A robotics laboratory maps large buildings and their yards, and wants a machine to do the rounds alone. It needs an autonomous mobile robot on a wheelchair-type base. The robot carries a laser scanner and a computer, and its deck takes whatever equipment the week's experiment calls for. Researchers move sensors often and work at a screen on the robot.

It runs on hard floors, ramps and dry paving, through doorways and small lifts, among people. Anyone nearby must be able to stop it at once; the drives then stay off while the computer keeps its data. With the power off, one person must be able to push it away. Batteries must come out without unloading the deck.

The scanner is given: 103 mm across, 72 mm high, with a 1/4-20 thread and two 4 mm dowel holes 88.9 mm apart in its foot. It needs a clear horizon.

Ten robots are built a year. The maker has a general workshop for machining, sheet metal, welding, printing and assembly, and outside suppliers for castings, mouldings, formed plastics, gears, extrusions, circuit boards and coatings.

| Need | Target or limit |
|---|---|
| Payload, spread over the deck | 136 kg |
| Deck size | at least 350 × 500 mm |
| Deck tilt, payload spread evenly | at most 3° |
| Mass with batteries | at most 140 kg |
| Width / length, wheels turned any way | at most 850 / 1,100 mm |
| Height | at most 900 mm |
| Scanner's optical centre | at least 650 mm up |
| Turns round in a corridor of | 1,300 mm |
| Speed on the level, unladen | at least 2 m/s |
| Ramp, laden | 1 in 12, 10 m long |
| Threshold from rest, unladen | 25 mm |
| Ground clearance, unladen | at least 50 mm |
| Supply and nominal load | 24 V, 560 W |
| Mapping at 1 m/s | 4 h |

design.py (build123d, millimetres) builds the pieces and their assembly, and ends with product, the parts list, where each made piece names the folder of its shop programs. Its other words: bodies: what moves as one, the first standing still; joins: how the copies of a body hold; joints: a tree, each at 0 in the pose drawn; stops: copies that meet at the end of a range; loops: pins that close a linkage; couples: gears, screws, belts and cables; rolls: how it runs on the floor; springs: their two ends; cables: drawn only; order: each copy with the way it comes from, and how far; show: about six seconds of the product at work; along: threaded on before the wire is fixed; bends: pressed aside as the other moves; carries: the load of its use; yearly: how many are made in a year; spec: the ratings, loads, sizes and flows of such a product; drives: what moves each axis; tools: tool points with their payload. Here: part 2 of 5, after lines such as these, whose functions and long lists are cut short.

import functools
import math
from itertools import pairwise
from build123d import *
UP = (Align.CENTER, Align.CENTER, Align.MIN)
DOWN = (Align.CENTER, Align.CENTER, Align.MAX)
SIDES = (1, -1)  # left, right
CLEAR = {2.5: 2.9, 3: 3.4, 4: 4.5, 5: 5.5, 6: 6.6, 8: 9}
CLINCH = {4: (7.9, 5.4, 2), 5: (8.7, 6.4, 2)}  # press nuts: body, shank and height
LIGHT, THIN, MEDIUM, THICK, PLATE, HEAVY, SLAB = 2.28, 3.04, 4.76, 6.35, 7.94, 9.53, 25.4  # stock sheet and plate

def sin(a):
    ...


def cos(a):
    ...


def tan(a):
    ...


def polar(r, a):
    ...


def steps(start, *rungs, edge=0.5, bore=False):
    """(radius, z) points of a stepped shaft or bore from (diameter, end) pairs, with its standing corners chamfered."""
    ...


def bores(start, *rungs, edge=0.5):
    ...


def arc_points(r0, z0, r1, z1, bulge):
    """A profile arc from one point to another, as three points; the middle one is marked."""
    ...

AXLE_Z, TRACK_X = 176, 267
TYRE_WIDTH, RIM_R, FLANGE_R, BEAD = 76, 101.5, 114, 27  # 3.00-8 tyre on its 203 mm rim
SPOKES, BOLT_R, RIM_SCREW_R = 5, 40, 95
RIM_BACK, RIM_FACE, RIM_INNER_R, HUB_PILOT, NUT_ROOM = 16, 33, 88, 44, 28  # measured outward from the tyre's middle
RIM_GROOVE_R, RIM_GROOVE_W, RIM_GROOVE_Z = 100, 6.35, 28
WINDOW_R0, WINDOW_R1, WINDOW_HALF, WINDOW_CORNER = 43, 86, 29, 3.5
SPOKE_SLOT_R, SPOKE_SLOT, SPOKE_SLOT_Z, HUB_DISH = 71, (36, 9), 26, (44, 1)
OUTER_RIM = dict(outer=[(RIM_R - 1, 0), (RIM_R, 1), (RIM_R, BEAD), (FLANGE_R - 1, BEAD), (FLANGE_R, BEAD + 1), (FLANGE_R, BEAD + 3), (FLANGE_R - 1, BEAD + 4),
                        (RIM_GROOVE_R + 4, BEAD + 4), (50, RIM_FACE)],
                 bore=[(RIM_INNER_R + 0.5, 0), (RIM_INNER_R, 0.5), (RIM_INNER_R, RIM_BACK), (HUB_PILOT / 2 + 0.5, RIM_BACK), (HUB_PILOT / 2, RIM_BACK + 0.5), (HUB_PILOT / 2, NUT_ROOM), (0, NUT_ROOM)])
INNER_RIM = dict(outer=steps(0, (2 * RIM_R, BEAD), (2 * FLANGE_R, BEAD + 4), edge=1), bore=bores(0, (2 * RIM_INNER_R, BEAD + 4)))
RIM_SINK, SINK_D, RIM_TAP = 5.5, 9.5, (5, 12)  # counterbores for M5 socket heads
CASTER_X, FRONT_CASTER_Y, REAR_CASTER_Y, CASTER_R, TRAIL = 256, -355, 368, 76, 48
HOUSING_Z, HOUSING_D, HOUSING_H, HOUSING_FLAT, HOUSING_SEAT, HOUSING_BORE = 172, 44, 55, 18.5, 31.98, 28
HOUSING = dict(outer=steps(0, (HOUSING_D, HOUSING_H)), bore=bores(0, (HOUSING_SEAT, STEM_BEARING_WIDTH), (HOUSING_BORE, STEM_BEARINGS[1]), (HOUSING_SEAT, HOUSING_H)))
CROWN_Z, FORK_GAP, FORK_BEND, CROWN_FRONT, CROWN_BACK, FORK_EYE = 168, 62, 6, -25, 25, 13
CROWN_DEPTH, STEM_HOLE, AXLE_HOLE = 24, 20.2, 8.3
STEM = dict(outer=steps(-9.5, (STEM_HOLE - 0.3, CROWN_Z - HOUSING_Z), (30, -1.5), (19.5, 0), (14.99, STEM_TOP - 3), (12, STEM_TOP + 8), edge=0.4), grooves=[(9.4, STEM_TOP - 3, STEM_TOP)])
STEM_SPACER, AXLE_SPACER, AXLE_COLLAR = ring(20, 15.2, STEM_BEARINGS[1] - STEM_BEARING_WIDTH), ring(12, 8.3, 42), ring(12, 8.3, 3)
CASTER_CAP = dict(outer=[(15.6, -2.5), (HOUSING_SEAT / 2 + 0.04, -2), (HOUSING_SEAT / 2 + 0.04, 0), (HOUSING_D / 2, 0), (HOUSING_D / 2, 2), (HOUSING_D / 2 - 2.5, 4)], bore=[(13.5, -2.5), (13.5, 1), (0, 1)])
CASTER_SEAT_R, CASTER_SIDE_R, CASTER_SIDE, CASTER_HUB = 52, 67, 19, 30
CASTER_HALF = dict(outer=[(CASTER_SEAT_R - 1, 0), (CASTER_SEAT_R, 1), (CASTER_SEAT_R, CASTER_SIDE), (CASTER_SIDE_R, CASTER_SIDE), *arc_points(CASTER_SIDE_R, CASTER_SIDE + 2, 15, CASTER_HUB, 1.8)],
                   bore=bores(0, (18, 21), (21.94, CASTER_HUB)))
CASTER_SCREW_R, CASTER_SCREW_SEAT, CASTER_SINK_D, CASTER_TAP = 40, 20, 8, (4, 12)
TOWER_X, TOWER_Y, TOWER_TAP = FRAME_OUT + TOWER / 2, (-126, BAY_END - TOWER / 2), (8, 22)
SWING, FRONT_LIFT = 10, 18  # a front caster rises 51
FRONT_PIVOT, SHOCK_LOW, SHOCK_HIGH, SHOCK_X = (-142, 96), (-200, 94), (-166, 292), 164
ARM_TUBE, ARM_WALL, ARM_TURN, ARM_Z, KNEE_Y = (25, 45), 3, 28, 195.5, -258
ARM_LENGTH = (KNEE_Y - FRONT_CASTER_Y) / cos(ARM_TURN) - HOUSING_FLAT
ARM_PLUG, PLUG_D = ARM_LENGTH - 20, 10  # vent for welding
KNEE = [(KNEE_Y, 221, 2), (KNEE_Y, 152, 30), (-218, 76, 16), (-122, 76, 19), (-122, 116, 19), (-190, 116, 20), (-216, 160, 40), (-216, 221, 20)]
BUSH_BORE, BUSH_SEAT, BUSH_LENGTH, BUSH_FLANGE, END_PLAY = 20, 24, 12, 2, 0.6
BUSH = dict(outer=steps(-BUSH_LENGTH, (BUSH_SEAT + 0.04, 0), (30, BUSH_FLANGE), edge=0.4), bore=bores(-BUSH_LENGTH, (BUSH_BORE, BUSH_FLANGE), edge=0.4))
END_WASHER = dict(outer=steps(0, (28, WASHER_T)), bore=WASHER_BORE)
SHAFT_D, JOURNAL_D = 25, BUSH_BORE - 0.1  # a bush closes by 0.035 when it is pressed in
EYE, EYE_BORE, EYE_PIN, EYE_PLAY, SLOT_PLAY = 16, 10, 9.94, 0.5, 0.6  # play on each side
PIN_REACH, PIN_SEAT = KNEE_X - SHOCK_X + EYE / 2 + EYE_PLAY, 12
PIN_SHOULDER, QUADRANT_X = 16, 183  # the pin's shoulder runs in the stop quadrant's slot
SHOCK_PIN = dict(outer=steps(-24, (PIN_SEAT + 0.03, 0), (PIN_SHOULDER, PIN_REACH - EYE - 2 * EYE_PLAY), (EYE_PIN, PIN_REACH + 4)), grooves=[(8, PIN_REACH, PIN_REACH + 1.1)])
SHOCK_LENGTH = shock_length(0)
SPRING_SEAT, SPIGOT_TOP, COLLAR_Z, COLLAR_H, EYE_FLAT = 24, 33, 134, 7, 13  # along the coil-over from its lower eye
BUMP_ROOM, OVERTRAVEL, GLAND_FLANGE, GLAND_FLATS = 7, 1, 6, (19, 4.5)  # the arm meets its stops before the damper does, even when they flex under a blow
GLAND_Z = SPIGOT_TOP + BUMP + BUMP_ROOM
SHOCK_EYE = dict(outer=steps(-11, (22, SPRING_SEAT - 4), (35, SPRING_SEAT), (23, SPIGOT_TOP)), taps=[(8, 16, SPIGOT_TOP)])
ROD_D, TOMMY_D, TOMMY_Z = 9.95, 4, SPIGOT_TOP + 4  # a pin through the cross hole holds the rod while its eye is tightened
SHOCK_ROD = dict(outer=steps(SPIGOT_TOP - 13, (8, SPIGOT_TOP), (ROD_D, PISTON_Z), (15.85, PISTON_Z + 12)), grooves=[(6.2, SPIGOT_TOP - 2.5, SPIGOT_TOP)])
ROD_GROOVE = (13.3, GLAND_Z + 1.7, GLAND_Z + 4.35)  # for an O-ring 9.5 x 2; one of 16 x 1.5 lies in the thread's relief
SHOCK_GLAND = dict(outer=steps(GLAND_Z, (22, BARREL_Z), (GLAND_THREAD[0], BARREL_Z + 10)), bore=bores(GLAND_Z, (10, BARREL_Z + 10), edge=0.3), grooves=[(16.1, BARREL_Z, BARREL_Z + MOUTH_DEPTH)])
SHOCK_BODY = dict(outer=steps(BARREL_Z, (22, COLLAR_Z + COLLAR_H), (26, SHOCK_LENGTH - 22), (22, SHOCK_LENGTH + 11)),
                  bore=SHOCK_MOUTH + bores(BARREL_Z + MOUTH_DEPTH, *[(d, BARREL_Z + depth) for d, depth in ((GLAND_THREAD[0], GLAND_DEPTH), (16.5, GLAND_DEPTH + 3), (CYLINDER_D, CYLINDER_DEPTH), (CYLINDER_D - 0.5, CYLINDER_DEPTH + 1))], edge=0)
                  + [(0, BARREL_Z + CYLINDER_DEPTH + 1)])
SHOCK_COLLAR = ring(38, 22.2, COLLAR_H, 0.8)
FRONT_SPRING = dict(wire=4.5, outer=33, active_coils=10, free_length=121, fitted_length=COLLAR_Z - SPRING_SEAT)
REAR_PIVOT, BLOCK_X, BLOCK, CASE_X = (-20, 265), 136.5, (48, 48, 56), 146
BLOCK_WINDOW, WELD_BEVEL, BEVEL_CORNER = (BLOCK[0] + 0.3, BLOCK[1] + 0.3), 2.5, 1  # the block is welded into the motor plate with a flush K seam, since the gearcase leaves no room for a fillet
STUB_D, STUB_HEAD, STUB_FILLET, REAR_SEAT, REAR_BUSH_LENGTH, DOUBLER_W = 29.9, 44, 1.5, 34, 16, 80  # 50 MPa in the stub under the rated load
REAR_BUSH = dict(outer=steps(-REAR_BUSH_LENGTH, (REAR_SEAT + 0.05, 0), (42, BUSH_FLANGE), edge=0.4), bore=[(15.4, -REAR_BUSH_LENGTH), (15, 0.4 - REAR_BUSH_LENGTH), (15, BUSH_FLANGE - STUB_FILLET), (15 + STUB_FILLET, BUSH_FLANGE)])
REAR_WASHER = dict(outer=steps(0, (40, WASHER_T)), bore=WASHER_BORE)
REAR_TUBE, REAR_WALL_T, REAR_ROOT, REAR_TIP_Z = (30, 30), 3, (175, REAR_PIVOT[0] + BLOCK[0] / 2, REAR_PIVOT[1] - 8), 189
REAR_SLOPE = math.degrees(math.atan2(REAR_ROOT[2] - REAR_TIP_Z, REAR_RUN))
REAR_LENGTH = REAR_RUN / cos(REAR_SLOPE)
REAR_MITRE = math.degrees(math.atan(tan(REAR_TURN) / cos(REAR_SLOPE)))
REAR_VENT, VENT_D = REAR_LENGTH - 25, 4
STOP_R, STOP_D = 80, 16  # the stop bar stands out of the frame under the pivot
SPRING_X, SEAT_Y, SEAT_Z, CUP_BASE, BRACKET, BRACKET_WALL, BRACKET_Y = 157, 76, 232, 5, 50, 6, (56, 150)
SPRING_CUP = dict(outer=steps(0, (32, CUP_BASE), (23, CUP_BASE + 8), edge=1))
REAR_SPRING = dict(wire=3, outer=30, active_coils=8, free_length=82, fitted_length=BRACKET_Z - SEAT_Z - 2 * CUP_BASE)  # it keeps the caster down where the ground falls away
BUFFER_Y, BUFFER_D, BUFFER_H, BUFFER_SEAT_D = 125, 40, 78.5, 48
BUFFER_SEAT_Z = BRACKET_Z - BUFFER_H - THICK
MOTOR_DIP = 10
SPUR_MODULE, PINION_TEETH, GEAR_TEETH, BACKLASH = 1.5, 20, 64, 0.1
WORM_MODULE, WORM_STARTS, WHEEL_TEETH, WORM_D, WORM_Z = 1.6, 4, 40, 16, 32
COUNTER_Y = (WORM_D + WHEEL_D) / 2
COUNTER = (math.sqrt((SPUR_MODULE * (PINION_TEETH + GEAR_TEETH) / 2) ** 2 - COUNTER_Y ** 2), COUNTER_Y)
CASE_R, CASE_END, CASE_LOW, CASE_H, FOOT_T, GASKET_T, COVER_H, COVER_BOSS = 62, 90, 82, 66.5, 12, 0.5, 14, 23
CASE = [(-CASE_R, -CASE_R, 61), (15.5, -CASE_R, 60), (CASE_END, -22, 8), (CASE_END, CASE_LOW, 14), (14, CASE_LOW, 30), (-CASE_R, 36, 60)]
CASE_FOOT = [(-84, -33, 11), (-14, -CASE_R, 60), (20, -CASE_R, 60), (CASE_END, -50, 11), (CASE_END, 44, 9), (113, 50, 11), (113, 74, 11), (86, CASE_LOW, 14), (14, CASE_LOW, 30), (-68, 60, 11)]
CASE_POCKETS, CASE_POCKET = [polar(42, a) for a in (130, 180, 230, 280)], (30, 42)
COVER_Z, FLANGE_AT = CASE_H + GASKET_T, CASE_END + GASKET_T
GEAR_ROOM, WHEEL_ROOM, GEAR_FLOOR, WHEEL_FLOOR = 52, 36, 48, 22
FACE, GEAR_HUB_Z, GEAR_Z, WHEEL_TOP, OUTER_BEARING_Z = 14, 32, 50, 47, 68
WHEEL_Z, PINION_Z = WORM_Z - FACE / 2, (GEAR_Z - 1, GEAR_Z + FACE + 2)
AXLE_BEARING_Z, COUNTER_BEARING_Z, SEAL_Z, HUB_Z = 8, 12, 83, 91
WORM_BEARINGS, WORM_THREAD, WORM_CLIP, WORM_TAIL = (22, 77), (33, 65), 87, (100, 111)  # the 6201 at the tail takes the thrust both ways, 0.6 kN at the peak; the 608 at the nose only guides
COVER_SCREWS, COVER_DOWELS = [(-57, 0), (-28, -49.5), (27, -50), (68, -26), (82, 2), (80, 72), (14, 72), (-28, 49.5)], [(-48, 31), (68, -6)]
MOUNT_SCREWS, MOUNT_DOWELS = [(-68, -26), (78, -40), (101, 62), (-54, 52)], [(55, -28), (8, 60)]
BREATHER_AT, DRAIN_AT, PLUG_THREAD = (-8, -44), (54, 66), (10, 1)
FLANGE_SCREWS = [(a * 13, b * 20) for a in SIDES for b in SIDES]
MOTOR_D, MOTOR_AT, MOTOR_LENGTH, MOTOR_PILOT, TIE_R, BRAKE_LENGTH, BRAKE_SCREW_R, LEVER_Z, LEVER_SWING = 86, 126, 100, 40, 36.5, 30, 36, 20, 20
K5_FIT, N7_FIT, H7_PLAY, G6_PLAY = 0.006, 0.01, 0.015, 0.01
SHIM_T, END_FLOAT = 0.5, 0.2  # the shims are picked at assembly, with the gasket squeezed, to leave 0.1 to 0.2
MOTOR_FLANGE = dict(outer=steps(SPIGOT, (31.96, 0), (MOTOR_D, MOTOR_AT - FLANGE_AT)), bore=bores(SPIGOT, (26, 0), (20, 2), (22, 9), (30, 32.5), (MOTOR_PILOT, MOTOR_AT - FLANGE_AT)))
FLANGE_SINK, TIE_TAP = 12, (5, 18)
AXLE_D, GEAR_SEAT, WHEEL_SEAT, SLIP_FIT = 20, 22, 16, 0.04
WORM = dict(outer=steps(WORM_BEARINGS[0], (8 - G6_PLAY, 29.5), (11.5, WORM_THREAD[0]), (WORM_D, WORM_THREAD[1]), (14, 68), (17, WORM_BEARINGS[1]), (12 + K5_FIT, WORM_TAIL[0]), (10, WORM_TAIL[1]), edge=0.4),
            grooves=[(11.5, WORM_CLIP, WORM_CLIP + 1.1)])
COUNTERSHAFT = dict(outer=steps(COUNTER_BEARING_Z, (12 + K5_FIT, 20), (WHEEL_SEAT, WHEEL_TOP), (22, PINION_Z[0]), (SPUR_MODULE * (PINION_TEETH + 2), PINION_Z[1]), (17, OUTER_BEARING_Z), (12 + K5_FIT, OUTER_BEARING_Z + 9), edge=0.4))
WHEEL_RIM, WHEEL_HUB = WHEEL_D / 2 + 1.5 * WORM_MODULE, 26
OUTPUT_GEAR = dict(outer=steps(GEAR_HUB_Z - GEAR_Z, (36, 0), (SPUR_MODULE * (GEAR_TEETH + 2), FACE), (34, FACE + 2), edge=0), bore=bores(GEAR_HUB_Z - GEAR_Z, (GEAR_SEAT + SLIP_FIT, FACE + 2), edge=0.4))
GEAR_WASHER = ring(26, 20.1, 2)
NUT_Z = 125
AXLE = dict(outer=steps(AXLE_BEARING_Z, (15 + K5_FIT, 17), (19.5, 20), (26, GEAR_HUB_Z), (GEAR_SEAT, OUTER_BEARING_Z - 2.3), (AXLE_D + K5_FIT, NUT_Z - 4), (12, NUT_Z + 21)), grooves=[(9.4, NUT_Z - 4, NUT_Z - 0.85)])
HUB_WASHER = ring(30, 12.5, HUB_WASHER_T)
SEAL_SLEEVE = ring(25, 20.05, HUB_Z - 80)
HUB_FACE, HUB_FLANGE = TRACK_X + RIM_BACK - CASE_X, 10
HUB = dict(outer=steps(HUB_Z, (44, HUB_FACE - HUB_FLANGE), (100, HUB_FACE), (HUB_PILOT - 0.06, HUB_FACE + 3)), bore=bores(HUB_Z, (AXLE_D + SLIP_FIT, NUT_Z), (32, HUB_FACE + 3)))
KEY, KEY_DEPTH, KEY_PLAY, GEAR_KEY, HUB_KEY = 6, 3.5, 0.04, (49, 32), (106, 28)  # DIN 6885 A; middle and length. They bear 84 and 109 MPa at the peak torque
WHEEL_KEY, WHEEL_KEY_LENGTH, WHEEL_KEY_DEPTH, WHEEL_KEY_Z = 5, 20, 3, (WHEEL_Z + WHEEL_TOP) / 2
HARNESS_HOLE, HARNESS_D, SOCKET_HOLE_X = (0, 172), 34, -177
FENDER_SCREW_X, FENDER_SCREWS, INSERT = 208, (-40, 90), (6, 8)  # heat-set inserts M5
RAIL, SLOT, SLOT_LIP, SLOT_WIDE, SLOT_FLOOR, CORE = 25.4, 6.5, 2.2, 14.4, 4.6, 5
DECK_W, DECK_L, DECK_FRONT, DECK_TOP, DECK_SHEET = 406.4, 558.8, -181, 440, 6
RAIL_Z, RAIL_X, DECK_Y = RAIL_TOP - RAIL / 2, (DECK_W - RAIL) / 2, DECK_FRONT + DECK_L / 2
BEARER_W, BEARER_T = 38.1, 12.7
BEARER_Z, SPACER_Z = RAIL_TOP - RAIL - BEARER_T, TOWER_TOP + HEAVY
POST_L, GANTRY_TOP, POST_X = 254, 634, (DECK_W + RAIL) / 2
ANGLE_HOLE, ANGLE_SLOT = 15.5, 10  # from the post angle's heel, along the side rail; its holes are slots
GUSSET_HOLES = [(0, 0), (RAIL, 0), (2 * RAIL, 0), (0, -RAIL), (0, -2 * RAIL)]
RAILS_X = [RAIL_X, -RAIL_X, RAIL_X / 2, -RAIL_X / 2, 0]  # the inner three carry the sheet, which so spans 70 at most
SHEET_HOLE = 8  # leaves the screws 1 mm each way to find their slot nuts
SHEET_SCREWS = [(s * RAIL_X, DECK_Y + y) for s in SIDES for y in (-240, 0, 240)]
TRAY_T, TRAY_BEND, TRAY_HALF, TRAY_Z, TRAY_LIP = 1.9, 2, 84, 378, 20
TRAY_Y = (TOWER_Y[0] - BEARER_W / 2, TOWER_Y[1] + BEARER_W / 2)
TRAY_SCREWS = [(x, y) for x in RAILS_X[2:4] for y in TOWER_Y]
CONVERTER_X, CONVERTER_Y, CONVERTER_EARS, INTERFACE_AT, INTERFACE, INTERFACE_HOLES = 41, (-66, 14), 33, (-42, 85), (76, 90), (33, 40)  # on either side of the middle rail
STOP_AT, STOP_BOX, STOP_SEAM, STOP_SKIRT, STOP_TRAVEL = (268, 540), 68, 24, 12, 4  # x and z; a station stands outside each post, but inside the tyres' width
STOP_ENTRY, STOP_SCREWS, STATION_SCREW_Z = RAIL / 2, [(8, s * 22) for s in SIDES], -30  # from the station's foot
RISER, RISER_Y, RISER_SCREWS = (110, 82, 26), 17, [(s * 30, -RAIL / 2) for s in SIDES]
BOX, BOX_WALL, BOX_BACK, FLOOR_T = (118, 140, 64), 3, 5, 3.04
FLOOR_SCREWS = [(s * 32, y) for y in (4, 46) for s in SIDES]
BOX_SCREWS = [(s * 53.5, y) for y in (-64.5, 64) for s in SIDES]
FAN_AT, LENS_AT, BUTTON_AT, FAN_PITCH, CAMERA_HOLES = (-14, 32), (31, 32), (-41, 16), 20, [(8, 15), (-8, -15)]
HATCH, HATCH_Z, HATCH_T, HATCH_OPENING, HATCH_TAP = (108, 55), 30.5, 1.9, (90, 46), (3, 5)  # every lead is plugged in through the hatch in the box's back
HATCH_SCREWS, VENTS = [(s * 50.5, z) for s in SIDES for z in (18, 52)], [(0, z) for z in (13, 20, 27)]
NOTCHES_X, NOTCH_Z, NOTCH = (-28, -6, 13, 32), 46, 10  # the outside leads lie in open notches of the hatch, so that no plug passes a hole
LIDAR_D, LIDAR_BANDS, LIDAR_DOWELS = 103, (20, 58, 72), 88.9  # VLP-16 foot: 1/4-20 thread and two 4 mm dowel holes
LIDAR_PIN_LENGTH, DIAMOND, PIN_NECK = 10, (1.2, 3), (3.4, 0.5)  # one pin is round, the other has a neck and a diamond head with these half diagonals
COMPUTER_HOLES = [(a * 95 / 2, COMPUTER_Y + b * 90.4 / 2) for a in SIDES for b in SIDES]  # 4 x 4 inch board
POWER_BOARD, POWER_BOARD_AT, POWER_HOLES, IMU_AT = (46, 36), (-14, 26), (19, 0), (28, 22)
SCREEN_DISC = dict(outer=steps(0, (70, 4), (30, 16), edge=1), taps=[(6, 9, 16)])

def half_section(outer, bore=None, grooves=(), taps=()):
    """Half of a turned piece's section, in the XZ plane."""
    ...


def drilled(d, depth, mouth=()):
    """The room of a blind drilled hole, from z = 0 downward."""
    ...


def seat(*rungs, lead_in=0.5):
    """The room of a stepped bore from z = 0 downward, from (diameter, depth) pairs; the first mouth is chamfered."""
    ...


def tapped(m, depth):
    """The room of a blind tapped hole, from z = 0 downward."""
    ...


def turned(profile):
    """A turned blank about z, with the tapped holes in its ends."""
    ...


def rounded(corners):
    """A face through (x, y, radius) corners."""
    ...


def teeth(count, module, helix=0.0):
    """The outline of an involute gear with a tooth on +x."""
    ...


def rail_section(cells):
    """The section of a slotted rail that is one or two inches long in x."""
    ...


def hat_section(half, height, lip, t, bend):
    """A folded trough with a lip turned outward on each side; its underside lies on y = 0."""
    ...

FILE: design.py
# ---------------------------------------------------------------- arms and coil-overs
def box_tube(size, wall, length, start=(0, 0), end=(0, 0)):
    """A tube along x; start and end are the mitre and bevel of its cuts."""
    with BuildPart() as p:
        with BuildSketch(Plane.YZ.offset(-30)):
            RectangleRounded(*size, wall + 1)
            RectangleRounded(size[0] - 2 * wall, size[1] - 2 * wall, 1, mode=Mode.SUBTRACT)
        extrude(amount=length + 60)
        for x, (mitre, bevel), keep in ((0, start, Keep.TOP), (length, end, Keep.BOTTOM)):
            split(bisect_by=Plane((x, 0, 0), z_dir=(1, -tan(mitre), -tan(bevel))), keep=keep)
    return p.part


def make_front_arm():
    with BuildPart() as p:
        add(box_tube(ARM_TUBE, ARM_WALL, ARM_LENGTH, end=(ARM_TURN, 0)))
        with Locations(Location((ARM_PLUG, ARM_TUBE[0] / 2, 0), (90, 0, 0))):
            Hole(PLUG_D / 2, ARM_WALL + 1)
    return p.part


def rear_arm(side):
    with BuildPart() as p:
        add(box_tube(REAR_TUBE, REAR_WALL_T, REAR_LENGTH, (-side * REAR_MITRE, -REAR_SLOPE), (0, -REAR_SLOPE)))
        with Locations((REAR_VENT, 0, -REAR_TUBE[1] / 2)):
            Hole(VENT_D / 2, REAR_WALL_T + 1)
    return p.part


def make_left_rear_arm():
    return rear_arm(1)


def make_right_rear_arm():
    return rear_arm(-1)


def make_knee():
    with BuildPart() as p:
        extrude(rounded(KNEE), SLAB)
        for at, d in ((FRONT_PIVOT, BUSH_SEAT), (SHOCK_LOW, PIN_SEAT)):
            with Locations(Pos(*at, SLAB), Location(at, (180, 0, 0))):
                add(seat((d, SLAB - 2)), mode=Mode.SUBTRACT)
    return p.part


def make_pivot_block():
    with BuildPart() as p:
        Box(*BLOCK, align=UP)
        with Locations(Pos(0, 0, BLOCK[2]), Rot(180, 0, 0)):
            add(seat((REAR_SEAT, BLOCK[2] - 2)), mode=Mode.SUBTRACT)
    return p.part


def case_point(x, y):
    """Where a point of the right gearcase lies in the robot's y and z."""
    return x * cos(MOTOR_DIP) - y * sin(MOTOR_DIP), AXLE_Z - x * sin(MOTOR_DIP) - y * cos(MOTOR_DIP)


def dowel_slot():
    """The second dowel's seat is a slot that points at the first: it takes the torque, and forgives their distance"""
    hole, slot = [Vector(case_point(*at)) for at in MOUNT_DOWELS]
    with BuildSketch() as s:
        with Locations(slot):
            SlotOverall(DOWEL_SLOT, MOUNT_DOWEL_D + DOWEL_SLIP, rotation=math.degrees(math.atan2((hole - slot).Y, (hole - slot).X)))
    return s.sketch


def make_motor_plate():  # the pivot block passes through it; the gearcase is dowelled to it and screwed on from outside
    y, z = REAR_PIVOT
    with BuildPart() as p:
        with BuildSketch():
            add(rounded([(-74, 124, 12), (-6, 100, 30), (101, 84, 11), (101, 110, 6), (77, 124, 8), (89, 194, 8), (BUFFER_Y + 24, 200, 6), (BUFFER_Y + 24, BUFFER_SEAT_Z, 2), (SEAT_Y + 21, BUFFER_SEAT_Z, 2),
                         (SEAT_Y + 19, SEAT_Z, 2), (SEAT_Y - 26, SEAT_Z, 8), (y + 33, z + 33, 12), (y - 33, z + 33, 12), (-74, 224, 20)]))
            with Locations(REAR_PIVOT):
                Rectangle(*BLOCK_WINDOW, mode=Mode.SUBTRACT)
            for d, spots in ((8, MOUNT_SCREWS), (MOUNT_DOWEL_D + DOWEL_SLIP, MOUNT_DOWELS[:1]), (64, [(36, 22)])):
                with Locations(*[case_point(*at) for at in spots]):
                    Circle(d / 2, mode=Mode.SUBTRACT)
            add(dowel_slot(), mode=Mode.SUBTRACT)
            play = math.degrees(SLOT_PLAY / STOP_R)
            SlotArc(Edge.make_circle(STOP_R, Plane((*REAR_PIVOT, 0)), 270 - SWING + play, 270 + SWING - play), STOP_D + 2 * SLOT_PLAY, mode=Mode.SUBTRACT)
        extrude(amount=PLATE)
        with BuildSketch():
            with Locations(REAR_PIVOT):
                RectangleRounded(*[side + 2 * WELD_BEVEL for side in BLOCK_WINDOW], WELD_BEVEL + BEVEL_CORNER)
        bevel = extrude(amount=WELD_BEVEL, taper=45, mode=Mode.PRIVATE)
        add([bevel, bevel.mirror(Plane.XY.offset(PLATE / 2))], mode=Mode.SUBTRACT)
    return p.part


def make_buffer_seat():
    with BuildPart() as p:
        Cylinder(BUFFER_SEAT_D / 2, THICK, align=UP)
    return p.part


def make_stop_quadrant():
    reach = math.dist(FRONT_PIVOT, SHOCK_LOW)
    middle = math.degrees(math.atan2(SHOCK_LOW[1] - FRONT_PIVOT[1], SHOCK_LOW[0] - FRONT_PIVOT[0]))
    with BuildPart() as p:
        with BuildSketch():
            add(rounded([(19, 19, 18), (-reach - 18, 40, 14), (-reach - 18, -26, 14), (-reach + 12, -26, 20), (19, -19, 18)]))
            Circle(SHAFT_D / 2 + 0.15, mode=Mode.SUBTRACT)
            play = math.degrees(SLOT_PLAY / reach)
            SlotArc(Edge.make_circle(reach, Plane.XY, middle - FRONT_LIFT + play, middle + SWING - play), PIN_SHOULDER + 2 * SLOT_PLAY, mode=Mode.SUBTRACT)
        extrude(amount=MEDIUM)
    return p.part


def make_spring_cup():
    return turned(SPRING_CUP)


def make_bush():
    return turned(BUSH)


def make_end_washer():
    return turned(END_WASHER)


def make_rear_bush():
    return turned(REAR_BUSH)


def make_rear_washer():
    return turned(REAR_WASHER)


def make_shock_pin():
    return turned(SHOCK_PIN)


def eye_end(profile, z, way):
    """A turned piece with one end milled to two flats and bored across."""
    with BuildPart() as p:
        add(turned(profile))
        with Locations(*[(s * (EYE / 2 + 5), 0, z + way * (EYE_FLAT - 15)) for s in SIDES]):
            Box(10, 40, 30, mode=Mode.SUBTRACT)
        with Locations(Location((0, 0, z), (0, 90, 0))):
            Hole(EYE_BORE / 2, EYE)
    return p.part


def make_shock_eye():
    return eye_end(SHOCK_EYE, 0, 1)


def make_shock_body():
    return eye_end(SHOCK_BODY, SHOCK_LENGTH, -1)


def make_shock_rod():
    with BuildPart() as p:
        add(turned(SHOCK_ROD))
        with Locations(Location((0, 0, TOMMY_Z), (0, 90, 0))):
            Hole(TOMMY_D / 2, ROD_D)
    return p.part


def make_shock_gland():
    (flats, depth), (groove, low, high) = GLAND_FLATS, ROD_GROOVE
    with BuildPart() as p:
        add(turned(SHOCK_GLAND))
        with Locations((0, 0, low)):
            Cylinder(groove / 2, high - low, align=UP, mode=Mode.SUBTRACT)
        with Locations(*[(s * (flats / 2 + 2), 0, GLAND_Z) for s in SIDES]):
            Box(4, 20, depth, align=UP, mode=Mode.SUBTRACT)
    return p.part


def make_shock_collar():
    return turned(SHOCK_COLLAR)


def coil(spring):
    with BuildPart() as p:
        Cylinder(spring["outer"] / 2, spring["fitted_length"], align=UP)
        Hole(spring["outer"] / 2 - spring["wire"])
    return p.part


def make_front_spring():
    return coil(FRONT_SPRING)


def make_rear_spring():
    return coil(REAR_SPRING)


# ---------------------------------------------------------------- casters
def make_caster_housing():
    with BuildPart() as p:
        add(turned(HOUSING))
        split(bisect_by=Plane.YZ.offset(HOUSING_FLAT), keep=Keep.BOTTOM)
    return p.part


def make_fork_crown():  # a brake can't fold the whole fork, so its legs are welded on
    with BuildPart() as p:
        with BuildSketch(Plane.YZ.offset(CROWN_FRONT)):
            RectangleRounded(FORK_GAP + 2 * MEDIUM, 4 * CROWN_DEPTH, FORK_BEND + MEDIUM, align=(Align.CENTER, Align.MAX))
            with Locations((0, -MEDIUM)):
                RectangleRounded(FORK_GAP, 4 * CROWN_DEPTH, FORK_BEND, align=(Align.CENTER, Align.MAX), mode=Mode.SUBTRACT)
        extrude(amount=CROWN_BACK - CROWN_FRONT)
        split(bisect_by=Plane.XY.offset(-CROWN_DEPTH))
        Hole(STEM_HOLE / 2, MEDIUM + 1)
    return p.part


def make_fork_leg():
    """x along the trail and y upward from the crown's top."""
    axle = CASTER_R - CROWN_Z
    with BuildPart() as p:
        with BuildSketch():
            add(rounded([(CROWN_FRONT, -CROWN_DEPTH, 0), (CROWN_FRONT, -CROWN_DEPTH - 7, 12), (TRAIL - 10, axle - FORK_EYE, 14), (TRAIL + FORK_EYE + 5, axle - FORK_EYE, 13),
                         (CROWN_BACK + 12, -CROWN_DEPTH - 18, 40), (CROWN_BACK, -CROWN_DEPTH, 0)]))
            with Locations((TRAIL, axle)):
                Circle(AXLE_HOLE / 2, mode=Mode.SUBTRACT)
        extrude(amount=MEDIUM)
    return p.part


def make_stem():
    return turned(STEM)


def make_stem_spacer():
    return turned(STEM_SPACER)


def make_axle_spacer():
    return turned(AXLE_SPACER)


def make_axle_collar():
    return turned(AXLE_COLLAR)


def make_caster_cap():
    return turned(CASTER_CAP)


def make_caster_half():
    with BuildPart() as p:
        add(turned(CASTER_HALF))
        with Locations(*[(s * CASTER_SCREW_R, 0, CASTER_SCREW_SEAT) for s in SIDES]):
            Hole(CLEAR[4] / 2)
            Cylinder(CASTER_SINK_D / 2, CASTER_HUB, align=UP, mode=Mode.SUBTRACT)
        with Locations(*[Location((0, s * CASTER_SCREW_R, 0), (180, 0, 0)) for s in SIDES]):
            add(tapped(*CASTER_TAP), mode=Mode.SUBTRACT)
    return p.part


# ---------------------------------------------------------------- gearbox
def gear_room():
    with BuildSketch() as s:
        Circle(GEAR_ROOM)
        with Locations(COUNTER):
            Circle(WHEEL_ROOM)
    return s.sketch


WORM_BORES = [(32 + H7_PLAY, CASE_END - WORM_BEARINGS[1]), (26, CASE_END - WORM_BEARINGS[0] - 10)]
NOSE_BORES = [(22 - N7_FIT, 10), (16, 18)]  # open to the axle's bore, from where the bearing is pushed out
HUB_ROOM = (39, GEAR_FLOOR - GEAR_HUB_Z + 1)
AXLE_BORES = [(32 + H7_PLAY, GEAR_HUB_Z - 1 - AXLE_BEARING_Z), (25.5, GEAR_HUB_Z + 0.5 - AXLE_BEARING_Z)]
COUNTER_BORES = [(28 + H7_PLAY, WHEEL_FLOOR - COUNTER_BEARING_Z), (22, WHEEL_FLOOR - COUNTER_BEARING_Z + 1.5)]
CASE_TAPS = {"cover": (5, 13), "flange": (5, 9.5)}
DOWEL_D, MOUNT_DOWEL_D, DOWEL_DEPTH, DOWEL_PRESS, DOWEL_SLIP, DOWEL_SLOT = 5, 8, 9, 0.02, 0.03, 10


def dowel_hole(d):
    reamed = (d - DOWEL_PRESS) / 2
    return drilled(d - 0.2, DOWEL_DEPTH + 2, [(reamed, 0), (reamed, -DOWEL_DEPTH), (d / 2 - 0.1, -DOWEL_DEPTH)])


def gearcase(hand):
    with BuildPart() as p:
        extrude(rounded(CASE_FOOT), FOOT_T)
        extrude(rounded(CASE), CASE_H)
        with BuildSketch(Plane.XY.offset(GEAR_FLOOR)):
            add(gear_room())
        with BuildSketch(Plane.XY.offset(WHEEL_FLOOR)):
            with Locations(COUNTER):
                Circle(WHEEL_ROOM)
        extrude(amount=CASE_H, mode=Mode.SUBTRACT)
        with Locations(*CASE_POCKETS):
            Cylinder(CASE_POCKET[0] / 2, CASE_POCKET[1], align=UP, mode=Mode.SUBTRACT)
        for place, rungs in ((Pos(0, 0, GEAR_FLOOR), [HUB_ROOM]), (Pos(0, 0, GEAR_FLOOR - HUB_ROOM[1]), AXLE_BORES), (Pos(*COUNTER, WHEEL_FLOOR), COUNTER_BORES),
                             (Location((CASE_END, 0, WORM_Z), (0, 90, 0)), WORM_BORES), (Location((CASE_END - WORM_BORES[1][1], 0, WORM_Z), (0, 90, 0)), NOSE_BORES)):
            with Locations(place):
                add(seat(*rungs), mode=Mode.SUBTRACT)
        with Locations(*[(*at, CASE_H) for at in COVER_SCREWS]):
            add(tapped(*CASE_TAPS["cover"]), mode=Mode.SUBTRACT)
        with Locations(*[(*at, CASE_H) for at in COVER_DOWELS]):
            add(dowel_hole(DOWEL_D), mode=Mode.SUBTRACT)
        with Locations(*[Location(at, (180, 0, 0)) for at in MOUNT_DOWELS]):
            add(dowel_hole(MOUNT_DOWEL_D), mode=Mode.SUBTRACT)
        with Locations(*MOUNT_SCREWS):
            Hole(CLEAR[8] / 2, FOOT_T + 1)
        with Locations(*[Location((CASE_END, y, WORM_Z + z), (0, 90, 0)) for y, z in FLANGE_SCREWS]):
            add(tapped(*CASE_TAPS["flange"]), mode=Mode.SUBTRACT)
        if hand < 0:
            mirror(about=Plane.XZ, mode=Mode.REPLACE)
    return p.part


def make_gearcase():
    return gearcase(1)


def make_mirrored_gearcase():
    return gearcase(-1)


def make_gasket():
    with BuildPart() as p:
        with BuildSketch():
            add(rounded(CASE))
            add(gear_room(), mode=Mode.SUBTRACT)
            with Locations(*COVER_SCREWS, *COVER_DOWELS):
                Circle(CLEAR[5] / 2, mode=Mode.SUBTRACT)
        extrude(amount=GASKET_T)
    return p.part


def make_flange_gasket():
    with BuildPart() as p:
        with BuildSketch():
            RectangleRounded(52, 38, 5)
            Circle(16.25, mode=Mode.SUBTRACT)
            with Locations(*[(z, y) for y, z in FLANGE_SCREWS]):
                Circle(CLEAR[5] / 2, mode=Mode.SUBTRACT)
        extrude(amount=GASKET_T)
    return p.part


COVER_AXLE = [(42 + H7_PLAY, 80 + SHIM_T + END_FLOAT - COVER_Z), (36, COVER_BOSS)]
COVER_COUNTER = [(28 + H7_PLAY, 76 + SHIM_T + END_FLOAT - COVER_Z), (22, 78 - COVER_Z)]
COVER_BOSS_D, SEAL_D, SEAL_DEPTH = 56, 40, COVER_Z + COVER_BOSS - SEAL_Z


def gear_cover(hand):
    with BuildPart() as p:
        extrude(rounded(CASE), COVER_H)
        Cylinder(COVER_BOSS_D / 2, COVER_BOSS, align=UP)
        for place, rungs in ((Rot(180, 0, 0), COVER_AXLE), (Location(COUNTER, (180, 0, 0)), COVER_COUNTER), (Pos(0, 0, COVER_BOSS), [(SEAL_D, SEAL_DEPTH)])):
            with Locations(place):
                add(seat(*rungs), mode=Mode.SUBTRACT)
        for d, spots in ((CLEAR[5], COVER_SCREWS), (DOWEL_D + DOWEL_SLIP, COVER_DOWELS), (PLUG_THREAD[0], [BREATHER_AT, DRAIN_AT])):
            with Locations(*spots):
                Hole(d / 2)
        if hand < 0:
            mirror(about=Plane.XZ, mode=Mode.REPLACE)
    return p.part


def make_gear_cover():
    return gear_cover(1)


def make_mirrored_gear_cover():
    return gear_cover(-1)


def make_motor_flange():
    length = MOTOR_AT - FLANGE_AT
    with BuildPart() as p:
        add(turned(MOTOR_FLANGE))
        with Locations(*[(z, y, FLANGE_SINK) for y, z in FLANGE_SCREWS]):
            Hole(CLEAR[5] / 2)
            Cylinder(SINK_D / 2, length, align=UP, mode=Mode.SUBTRACT)
        with Locations(*[(s * TIE_R, 0, length) for s in SIDES]):
            add(tapped(*TIE_TAP), mode=Mode.SUBTRACT)
    return p.part


def keyseat(d, z, width, length, depth):
    with BuildPart() as p:
        with BuildSketch(Plane.YZ.offset(d / 2 - depth)):
            with Locations((0, z)):
                SlotOverall(length, width, rotation=90)
        extrude(amount=depth + 1)
    return p.part


WORM_FLAT = 4


def make_worm():  # its threads are drawn as their pitch cylinder
    with BuildPart() as p:
        add(turned(WORM))
        with Locations((WORM_FLAT + 2, 0, WORM_TAIL[0] + 1)):
            Box(4, 12, 12, align=UP, mode=Mode.SUBTRACT)
    return p.part

def make_countershaft():
    with BuildPart() as p:
        add(turned(COUNTERSHAFT))
        with BuildSketch(Plane.XY.offset(PINION_Z[0])):
            Circle(20)
            add(teeth(PINION_TEETH, SPUR_MODULE), mode=Mode.SUBTRACT)
        extrude(amount=PINION_Z[1] - PINION_Z[0], mode=Mode.SUBTRACT)
        add(keyseat(WHEEL_SEAT, WHEEL_KEY_Z, WHEEL_KEY, WHEEL_KEY_LENGTH, WHEEL_KEY_DEPTH), mode=Mode.SUBTRACT)
    return p.part


WHEEL_KEYWAY, GEAR_KEYWAY, KEYWAY = 10.3, 13.8, 12.8  # from the axis to the keyway's floor


def make_worm_wheel():  # its teeth are drawn as their pitch throat
    height = WHEEL_TOP - WHEEL_Z
    with BuildPart() as p:
        add(turned(dict(outer=steps(0, (2 * WHEEL_RIM, FACE), (WHEEL_HUB, height)), bore=bores(0, (WHEEL_SEAT - 0.03, height)))))
        with Locations((0, 0, FACE / 2)):
            Torus(COUNTER_Y, (WORM_D + BACKLASH) / 2, mode=Mode.SUBTRACT)
        Box(WHEEL_KEYWAY, WHEEL_KEY + KEY_PLAY, height, align=(Align.MIN, Align.CENTER, Align.MIN), mode=Mode.SUBTRACT)
    return p.part


def make_output_gear():
    with BuildPart() as p:
        add(turned(OUTPUT_GEAR))
        with BuildSketch():
            Circle(60)
            add(teeth(GEAR_TEETH, SPUR_MODULE), mode=Mode.SUBTRACT)
        extrude(amount=FACE, mode=Mode.SUBTRACT)
        Box(GEAR_KEYWAY, KEY + KEY_PLAY, 60, align=(Align.MIN, Align.CENTER, Align.CENTER), mode=Mode.SUBTRACT)
    return p.part


def make_axle():
    with BuildPart() as p:
        add(turned(AXLE))
        for d, (z, length) in ((GEAR_SEAT, GEAR_KEY), (AXLE_D, HUB_KEY)):
            add(keyseat(d, z, KEY, length, KEY_DEPTH), mode=Mode.SUBTRACT)
    return p.part


def make_gear_washer():
    return turned(GEAR_WASHER)


def make_seal_sleeve():
    return turned(SEAL_SLEEVE)


def make_lever_knob():
    with BuildPart() as p:
        for z, size in ((0, (14, 17)), (12, (19, 24)), (30, (20, 26)), (36, (14, 20))):
            with BuildSketch(Plane.XY.offset(z)):
                RectangleRounded(*size, 5)
        loft(ruled=True)
        Box(4.3, 10.3, 18, align=UP, mode=Mode.SUBTRACT)
    return p.part


# ---------------------------------------------------------------- drive wheels
def make_hub():
    with BuildPart() as p:
        add(turned(HUB))
        with Locations((0, 0, HUB_Z)):
            Box(KEYWAY, KEY + KEY_PLAY, NUT_Z - HUB_Z, align=(Align.MIN, Align.CENTER, Align.MIN), mode=Mode.SUBTRACT)
        with Locations((0, 0, HUB_FACE)):
            with PolarLocations(BOLT_R, SPOKES):
                Hole(4, HUB_FLANGE + 1)
    return p.part


def make_hub_washer():
    return turned(HUB_WASHER)


def rim_windows():
    with BuildSketch() as s:
        with PolarLocations(0, SPOKES, 180 / SPOKES):
            add(rounded([(WINDOW_R0, 0, WINDOW_CORNER), (WINDOW_R1 - 6, -WINDOW_HALF, WINDOW_CORNER), (WINDOW_R1 + 1, 0, 40), (WINDOW_R1 - 6, WINDOW_HALF, WINDOW_CORNER)]))
    return s.sketch


def spoke_slots():
    with BuildSketch() as s:
        with PolarLocations(SPOKE_SLOT_R, SPOKES):
            SlotOverall(*SPOKE_SLOT)
    return s.sketch


def make_outer_rim():
    with BuildPart() as p:
        add(turned(OUTER_RIM))
        extrude(rim_windows(), RIM_FACE + 1, dir=(0, 0, 1), mode=Mode.SUBTRACT)
        with BuildSketch(Plane.XY.offset(SPOKE_SLOT_Z)):
            add(spoke_slots())
        with BuildSketch(Plane.XY.offset(RIM_GROOVE_Z)):
            Circle(RIM_GROOVE_R)
            Circle(RIM_GROOVE_R - RIM_GROOVE_W, mode=Mode.SUBTRACT)
        with BuildSketch(Plane.XY.offset(RIM_FACE - HUB_DISH[1])):
            Circle(HUB_DISH[0] / 2)
        extrude(amount=10, mode=Mode.SUBTRACT)
        with PolarLocations(BOLT_R, SPOKES):
            Hole(CLEAR[8] / 2, RIM_FACE + 1)
        with Locations(*[Location(polar(RIM_SCREW_R, 360 * k / SPOKES), (180, 0, 0)) for k in range(SPOKES)]):
            add(tapped(*RIM_TAP), mode=Mode.SUBTRACT)
    return p.part


def make_inner_rim():
    with BuildPart() as p:
        add(turned(INNER_RIM))
        with Locations((0, 0, BEAD + 4)):
            with PolarLocations(RIM_SCREW_R, SPOKES):
                CounterBoreHole(CLEAR[5] / 2, SINK_D / 2, RIM_SINK)
    return p.part


# ---------------------------------------------------------------- deck and gantry
def rail(cells, length):
    with BuildPart() as p:
        extrude(rail_section(cells), length / 2, both=True)
    return p.part


END_TAP, CORNER_SINK_D = 16, 11


def tapped_rail(cells, length):
    with BuildPart() as p:
        add(rail(cells, length))
        with Locations(*[(0, 0, s * length / 2) for s in SIDES]):
            Hole(3, END_TAP)
    return p.part


def make_side_rail():
    return tapped_rail(1, DECK_L - 2 * RAIL)


def make_inner_rail():
    return rail(1, DECK_L - 2 * RAIL)


def make_end_rail():
    with BuildPart() as p:
        add(rail(1, DECK_W))
        with Locations(*[Location((SLOT_FLOOR, 0, s * RAIL_X), (0, 90, 0)) for s in SIDES]):
            Hole(CLEAR[6] / 2, RAIL)
            Cylinder(CORNER_SINK_D / 2, RAIL, align=UP, mode=Mode.SUBTRACT)
    return p.part


def make_post():
    return rail(2, POST_L)


def make_crossbar():
    return rail(2, DECK_W)


def rail_cap(cells):
    with BuildPart() as p:
        with BuildSketch():
            RectangleRounded(cells * RAIL, RAIL, 1.5)
        extrude(amount=2)
        with Locations((0, 0, 2)):
            with GridLocations(RAIL, RAIL, cells, 1):
                Cylinder(CORE / 2 - 0.05, 6, align=UP)
    return p.part


def make_post_cap():
    return rail_cap(2)


def make_rail_cap():
    return rail_cap(1)


def make_gusset():
    a, b = -RAIL / 2, 2.5 * RAIL
    with BuildPart() as p:
        with BuildSketch():
            add(rounded([(a, -a, 1.5), (a, -b, 1.5), (-a, -b, 1.5), (b, a, 1.5), (b, -a, 1.5)]))
            with Locations(*GUSSET_HOLES):
                Circle(CLEAR[6] / 2, mode=Mode.SUBTRACT)
        extrude(amount=MEDIUM)
    return p.part


def angle_slots():
    """The two slots of each leg."""
    legs = []
    for plane, at in ((Plane.XZ, RAIL / 2 + 1), (Plane.YZ, ANGLE_HOLE)):
        with BuildSketch(plane) as s:
            with Locations((at, 0)), GridLocations(0, RAIL, 1, 2):
                SlotOverall(ANGLE_SLOT, CLEAR[6])
        legs.append(s.sketch)
    return legs


def make_post_angle():
    with BuildPart() as p:
        with BuildSketch():
            Polygon((0, 0), (RAIL, 0), (RAIL, MEDIUM), (MEDIUM, MEDIUM), (MEDIUM, RAIL), (0, RAIL), align=None)
        extrude(amount=RAIL, both=True)
        for slots in angle_slots():
            extrude(slots, MEDIUM, both=True, mode=Mode.SUBTRACT)
    return p.part


def make_station_bracket():
    """Drawn from the middle of its stop station's foot, with the post on +y."""
    post = STOP_AT[0] - POST_X - RAIL / 2
    out = post - 3 * RAIL
    with BuildPart() as p:
        with BuildSketch(Plane.YZ):
            Polygon((post, 0), (out, 0), (out, -THICK), (post - THICK, -THICK), (post - THICK, -2 * RAIL), (post, -2 * RAIL), align=None)
        extrude(amount=STOP_BOX / 2, both=True)
        fillet(p.edges().filter_by(Axis.Z).sort_by(Axis.Y)[:2], 7)
        for d, spots in ((CLEAR[4], STOP_SCREWS), (20, [(s * STOP_ENTRY, 0) for s in SIDES])):
            with Locations(*spots):
                Hole(d / 2, THICK + 1)
        with Locations(*[Location((s * RAIL / 2, post, STATION_SCREW_Z), (-90, 0, 0)) for s in SIDES]):
            Hole(CLEAR[6] / 2, THICK + 1)
    return p.part


def make_deck_sheet():
    with BuildPart() as p:
        with BuildSketch():
            RectangleRounded(DECK_W, DECK_L, 2)
            with Locations(*[(x, y - DECK_Y) for x, y in SHEET_SCREWS]):
                Circle(SHEET_HOLE / 2, mode=Mode.SUBTRACT)
        extrude(amount=DECK_SHEET)
    return p.part


BEARER_HOLES = [(CLEAR[6], x) for x in RAILS_X] + [(CLEAR[8], s * TOWER_X) for s in SIDES]


def make_bearer():
    with BuildPart() as p:
        Box(DECK_W - 2, BEARER_W, BEARER_T, align=UP)
        for d, x in BEARER_HOLES:
            with Locations((x, 0)):
                Hole(d / 2)
    return p.part


def tray_holes():
    """(diameter, x, y) in the tray's floor."""
    return ([(CLINCH[4][1], CONVERTER_X + s * CONVERTER_EARS, y + s * 20) for y in CONVERTER_Y for s in SIDES] + [(HARNESS_D, *HARNESS_HOLE)]
            + [(4.2, INTERFACE_AT[0] + a * INTERFACE_HOLES[0], INTERFACE_AT[1] + b * INTERFACE_HOLES[1]) for a in SIDES for b in SIDES])


def make_tray():
    with BuildPart() as p:
        with BuildSketch(Plane.XZ.offset(-TRAY_Y[1])):
            add(hat_section(TRAY_HALF, BEARER_Z - TRAY_Z, TRAY_LIP, TRAY_T, TRAY_BEND))
        extrude(amount=TRAY_Y[1] - TRAY_Y[0])
        for d, x, y in tray_holes() + [(CLEAR[6], *at) for at in TRAY_SCREWS]:
            with Locations((x, y)):
                Hole(d / 2, 30)
    return p.part


# ---------------------------------------------------------------- sensor pack
RISER_SINK, RISER_SINK_D, RISER_TAP, RISER_RECESS = 9, 11.5, (4, 9), (48, 12, 3)


def riser_recess():
    with BuildSketch(Plane.YZ) as s:
        with Locations((RISER_Y, RISER[2] / 2)):
            RectangleRounded(*RISER_RECESS[:2], 4)
    return s.sketch


def make_riser():
    with BuildPart() as p:
        extrude(rounded([(a * RISER[0] / 2, RISER_Y + b * RISER[1] / 2, 4) for a, b in ((-1, -1), (1, -1), (1, 1), (-1, 1))]), RISER[2])
        with Locations(*[(*at, RISER_SINK) for at in RISER_SCREWS]):
            Hole(CLEAR[6] / 2)
            Cylinder(RISER_SINK_D / 2, RISER[2], align=UP, mode=Mode.SUBTRACT)
        with Locations(*[(*at, RISER[2]) for at in FLOOR_SCREWS]):
            add(tapped(*RISER_TAP), mode=Mode.SUBTRACT)
        for s in SIDES:
            extrude(riser_recess().moved(Pos(s * RISER[0] / 2)), RISER_RECESS[2], both=True, mode=Mode.SUBTRACT)
    return p.part


def make_box_floor():
    with BuildPart() as p:
        with BuildSketch():
            RectangleRounded(*BOX[:2], 4)
            for d, spots in ((CLEAR[4], FLOOR_SCREWS), (CLEAR[3], BOX_SCREWS), (4.2, COMPUTER_HOLES)):
                with Locations(*spots):
                    Circle(d / 2, mode=Mode.SUBTRACT)
        extrude(amount=FLOOR_T)
    return p.part


def box_room():
    x, front, back, boss = BOX[0] / 2 - BOX_WALL, BOX_WALL - BOX[1] / 2, BOX[1] / 2 - BOX_BACK, 10
    side = [(x - boss, front, 8.5), (x, front + boss, 8.5), (x, back - boss, 8.5), (x - boss, back, 8.5)]
    return rounded(side + [(-a, b, r) for a, b, r in side[::-1]])


def square(at, pitch):
    return [(at[0] + a * pitch / 2, at[1] + b * pitch / 2) for a in SIDES for b in SIDES]


BOX_ROOF, BOX_CHAMFER, BOX_TAP, VENT = 6, 1.5, (3, 8), (60, 4.2)
PANEL_THREAD, BUTTON_PITCH, GLAND_PITCH, LIDAR_HOLE, LIDAR_DOWEL_D = 12, 1, 1.5, 6.8, 4
FRONT_HOLES = [(23, [FAN_AT]), (CLEAR[2.5], square(FAN_AT, FAN_PITCH)), (22.5, [LENS_AT]), (PANEL_THREAD, [BUTTON_AT]), (CLEAR[2.5], [(LENS_AT[0] + x, LENS_AT[1] + z) for x, z in CAMERA_HOLES])]
ROOF_TAPS = [(POWER_BOARD_AT[0] + s * POWER_HOLES[0], POWER_BOARD_AT[1] + s * POWER_HOLES[1]) for s in SIDES] + [(IMU_AT[0], IMU_AT[1] + s * 14) for s in SIDES]


def hatch_opening():
    with BuildSketch() as s:
        with Locations((0, HATCH_Z)):
            RectangleRounded(*HATCH_OPENING, 4)
    return s.sketch


def make_hatch():
    with BuildPart() as p:
        with BuildSketch():
            with Locations((0, HATCH_Z)):
                RectangleRounded(*HATCH, 3)
            with Locations(*[(x, NOTCH_Z + 10) for x in NOTCHES_X]):
                SlotCenterToCenter(20, NOTCH, rotation=90, mode=Mode.SUBTRACT)
            with Locations(*VENTS):
                SlotOverall(*VENT, mode=Mode.SUBTRACT)
            with Locations(*HATCH_SCREWS):
                Circle(CLEAR[3] / 2, mode=Mode.SUBTRACT)
        extrude(amount=HATCH_T)
    return p.part


def make_sensor_box():
    with BuildPart() as p:
        with BuildSketch():
            RectangleRounded(*BOX[:2], 4)
        extrude(amount=BOX[2])
        chamfer(p.faces().sort_by(Axis.Z)[-1].edges(), BOX_CHAMFER)
        extrude(box_room(), BOX[2] - BOX_ROOF, dir=(0, 0, 1), mode=Mode.SUBTRACT)
        with BuildSketch(Plane.XZ.offset(BOX[1] / 2)):
            for d, spots in FRONT_HOLES:
                with Locations(*spots):
                    Circle(d / 2)
        extrude(amount=-BOX_WALL - 1, mode=Mode.SUBTRACT)
        with BuildSketch(Plane.XZ.offset(-BOX[1] / 2)):
            add(hatch_opening())
        extrude(amount=BOX_BACK + 1, mode=Mode.SUBTRACT)
        with Locations(*[Location((x, BOX[1] / 2, z), (-90, 0, 0)) for x, z in HATCH_SCREWS]):
            add(tapped(*HATCH_TAP), mode=Mode.SUBTRACT)
        with Locations((0, 0, BOX[2])):
            Hole(LIDAR_HOLE / 2, BOX_ROOF + 1)
            with Locations(*[(s * LIDAR_DOWELS / 2, 0) for s in SIDES]):
                Hole((LIDAR_DOWEL_D - DOWEL_PRESS) / 2, BOX_ROOF + 1)
            with Locations(*ROOF_TAPS):
                Hole(1.5, BOX_ROOF + 1)
        with Locations(*[Location(at, (180, 0, 0)) for at in BOX_SCREWS]):
            add(tapped(*BOX_TAP), mode=Mode.SUBTRACT)
    return p.part


GUARD_T = 1.52


def make_fan_guard():
    with BuildPart() as p:
        with BuildSketch():
            Circle(19)
            with Locations(*square((0, 0), FAN_PITCH)):
                Circle(CLEAR[2.5] / 2, mode=Mode.SUBTRACT)
            for a in range(0, 360, 90):
                SlotArc(Edge.make_circle(8.5, Plane.XY, a - 19, a + 19), 5, mode=Mode.SUBTRACT)
        extrude(amount=GUARD_T)
    return p.part


DISC_SCREW_R, DISC_RING_R, DISC_RING, DISC_RING_D = 25, 31, 24, 3


def make_screen_disc():
    with BuildPart() as p:
        add(turned(SCREEN_DISC))
        with PolarLocations(DISC_SCREW_R, 4, 45):
            Hole(CLEAR[4] / 2, 5)
        with PolarLocations(DISC_RING_R, DISC_RING, 180 / DISC_RING):
            Hole(DISC_RING_D / 2, 5)
    return p.part


def bare_board(size, holes):
    with BuildPart() as p:
        with BuildSketch():
            Rectangle(*size)
            with Locations(*holes):
                Circle(1.6, mode=Mode.SUBTRACT)
        extrude(amount=1.6)
    return p.part


INTERFACE_MOUNTS = [(a * INTERFACE_HOLES[0], b * INTERFACE_HOLES[1]) for a in SIDES for b in SIDES]
POWER_MOUNTS = [(-s * POWER_HOLES[0], s * POWER_HOLES[1]) for s in SIDES]


def make_interface_board():
    return bare_board(INTERFACE, INTERFACE_MOUNTS)


def make_power_board():
    return bare_board(POWER_BOARD, POWER_MOUNTS)


# ---------------------------------------------------------------- bought parts
HEADS = {"ISO4762": {3: (5.5, 3, 2.5), 4: (7, 4, 3), 5: (8.5, 5, 4), 6: (10, 6, 5), 8: (13, 8, 6)},
         "ISO7380": {2.5: (4.7, 1.4, 1.5), 3: (5.7, 1.65, 2), 4: (7.6, 2.2, 2.5), 5: (9.5, 2.75, 3), 6: (10.5, 3.3, 4), 6.35: (11.1, 3.35, 4), 8: (14, 4.4, 5)}, "ISO10642": {8: (17.9, 4.96, 5)}}
NUTS = {8: (13, 6.8, 9.2), 12: (18, 10.8, 14.4)}
BEARINGS = {"608": (8, 12.5, 22, 7), "6001": (12, 17.1, 28, 8), "6002": (15, 20.4, 32, 9), "6201": (12, 18.4, 32, 10), "6004": (20, 27, 42, 12)}


@functools.cache
def screw(name):
    kind, size = name.split(" M")
    m, length = map(float, size.split("x"))
    d, h, key = HEADS[kind][m]
    head = {"ISO4762": [(m / 2, 0), (d / 2, 0), (d / 2, 0.9 * h), (0.45 * d, h)], "ISO7380": [(m / 2, 0), (d / 2, 0), *arc_points(d / 2, 0.15 * h, 0.2 * d + 0.3, h, 0.1 * h)], "ISO10642": [(m / 2, -h), (d / 2, 0)]}[kind]
    with BuildPart() as p:
        revolve(half_section([(m / 2 - 0.4, -length), (m / 2, 0.4 - length), *head]), Axis.Z)
        with BuildSketch(Plane.XY.offset(head[-1][1])):
            RegularPolygon(key / 2, 6, major_radius=False)
        extrude(amount=-0.55 * h, mode=Mode.SUBTRACT)
    return p.part


def lock_nut(m):
    flats, body, total = NUTS[m]
    with BuildPart() as p:
        with BuildSketch():
            RegularPolygon(flats / 2, 6, major_radius=False)
        extrude(amount=body)
        Cylinder(0.46 * flats, total, align=UP)
        Hole(m / 2)
    return p.part


@functools.cache
def sleeve(d, bore, length):
    with BuildPart() as p:
        Cylinder(d / 2, length, align=UP)
        if bore:
            Hole(bore / 2)
    return p.part


def inner_ring(name):
    bore, d, _, width = BEARINGS[name]
    return sleeve(d, bore, width)


@functools.cache
def outer_ring(name):
    """With its balls and shields, which stand back from its faces."""
    _, inner, d, width = BEARINGS[name]
    race, gap = d / 2 - (d - inner) / 4.5, inner / 2 + 0.05
    with BuildPart() as p:
        revolve(half_section([(d / 2, 0), (d / 2, width)], [(race, 0), (race, 0.3), (gap, 0.3), (gap, width - 0.3), (race, width - 0.3), (race, width)]), Axis.Z)
    return p.part


def make_slot_nut():
    """Its bearing face lies on z = 0, and it slides along x; a sprung ball, which bears on the slot's floor, keeps it where it is put."""
    travel = RAIL / 2 - SLOT_LIP - SLOT_FLOOR
    with BuildPart() as p:
        Box(18, 10.4, 3, align=DOWN)
        Box(18, SLOT - 0.4, 1.5, align=UP)
        with Locations((6, 0, 2 - travel)):
            Cylinder(2.2, 2, align=UP)
            Sphere(2)
        Hole(3)
    return p.part


def clinch_nut(m):
    d, shank, height = CLINCH[m]
    with BuildPart() as p:
        Cylinder(d / 2, height, align=UP)
        Cylinder(shank / 2, 0.9, align=DOWN)
        Hole(m / 2)
    return p.part


def make_insert():
    with BuildPart() as p:
        Cylinder(INSERT[0] / 2, INSERT[1], align=DOWN)
        Hole(2.5)
    return p.part


def thin_nut(flats, bore, height):
    with BuildPart() as p:
        with BuildSketch():
            RegularPolygon(flats / 2, 6, major_radius=False)
            Circle(bore / 2, mode=Mode.SUBTRACT)
        extrude(amount=height)
    return p.part


def make_case_plug(*head):
    with BuildPart() as p:
        add(turned(dict(outer=steps(-8, (PLUG_THREAD[0], 0), *head))))
        with BuildSketch(Plane.XY.offset(head[-1][1])):
            RegularPolygon(2.5, 6, major_radius=False)
        extrude(amount=-4, mode=Mode.SUBTRACT)
    return p.part


def make_circlip():
    with BuildPart() as p:
        with BuildSketch():
            Circle(7.5)
            with Locations((7, 0)):
                RectangleRounded(4, 8, 1.5)
            Circle(5.75, mode=Mode.SUBTRACT)
            Rectangle(10, 1.5, align=(Align.MIN, Align.CENTER), mode=Mode.SUBTRACT)
        extrude(amount=1)
    return p.part


def make_buffer():
    """It hangs by its stud from z = 0."""
    return turned(dict(outer=steps(-BUFFER_H, (BUFFER_D, 0), (8, BRACKET_WALL - 0.5), edge=1)))


def make_arm_plug():
    return turned(dict(outer=steps(-6, (PLUG_D + 0.4, 0), (15, 2), edge=0.8)))


def grommet(hole, bore, sheet, lip=2):
    """Its groove runs from z = 0 up through the sheet."""
    return turned(dict(outer=steps(-2, (hole + 2 * lip, 0), (hole, sheet), (hole + 4, sheet + 2), edge=0.6), bore=bores(-2, (bore, sheet + 2), edge=0.8)))


CLIP_HEIGHT = 6.5


def make_cable_clip():
    """It stands on z = 0, and the cable runs along x."""
    with BuildPart() as p:
        Box(14, 9, 2, align=UP)
        with BuildSketch(Plane.YZ):
            Rectangle(5, CLIP_HEIGHT, align=(Align.CENTER, Align.MIN))
            with Locations((0, CLIP_HEIGHT)):
                Circle(4.6)
                Circle(3.1, mode=Mode.SUBTRACT)
        extrude(amount=3, both=True)
    return p.part


MOTOR_CORES, CORE_Z = ((5.5, "red", 5.5), (5.5, "black", -0.5), (4, "grey", -6)), 6  # diameter, colour and place in the clamp


def make_lead_clamp():
    """It stands on z = 0, and the leads run along y."""
    with BuildPart() as p:
        Box(20, 16, 2 * CORE_Z - 1, align=UP)
        for d, _, x in MOTOR_CORES:
            with Locations(Location((x, 0, CORE_Z), (90, 0, 0))):
                Hole(d / 2)
    return p.part


def make_dowel(d, length):
    return turned(dict(outer=steps(0, (d, length), edge=d / 10)))


def make_diamond_pin():
    """Its head is relieved to two narrow lands."""
    with BuildPart() as p:
        add(turned(dict(outer=steps(0, (LIDAR_DOWEL_D, BOX_ROOF), (LIDAR_DOWEL_D - G6_PLAY, LIDAR_PIN_LENGTH), edge=0.4), grooves=[(PIN_NECK[0], BOX_ROOF - PIN_NECK[1], BOX_ROOF)])))
        with BuildSketch(Plane.XY.offset(BOX_ROOF)):
            Circle(LIDAR_DOWEL_D)
            Polygon((DIAMOND[0], 0), (0, DIAMOND[1]), (-DIAMOND[0], 0), (0, -DIAMOND[1]), align=None, mode=Mode.SUBTRACT)
        extrude(amount=LIDAR_PIN_LENGTH - BOX_ROOF, mode=Mode.SUBTRACT)
    return p.part


def lip_seal(shaft, d):
    return turned(dict(outer=steps(0, (d, 7)), bore=[(shaft / 2 + 1.5, 0), (shaft / 2, 2), (shaft / 2, 3), (shaft / 2 + 1.5, 7)]))


def make_inertial_unit():
    with BuildPart() as p:
        Box(24, 36, 11, align=UP)
        fillet(p.edges().filter_by(Axis.Z), 3)
        with Locations((0, 14), (0, -14)):
            Hole(CLEAR[3] / 2)
    return p.part


def make_e_clip():
    with BuildPart() as p:
        with BuildSketch():
            Circle(8)
            Circle(4, mode=Mode.SUBTRACT)
            Rectangle(9, 6.6, align=(Align.MIN, Align.CENTER), mode=Mode.SUBTRACT)
        extrude(amount=1)
    return p.part


def o_ring(bore, cord):
    with BuildPart() as p:
        Torus((bore + cord) / 2, cord / 2)
    return p.part


def make_key(width, length):
    with BuildPart() as p:
        with BuildSketch(Plane.YZ):
            SlotOverall(length, width, rotation=90)
        extrude(amount=width)
    return p.part
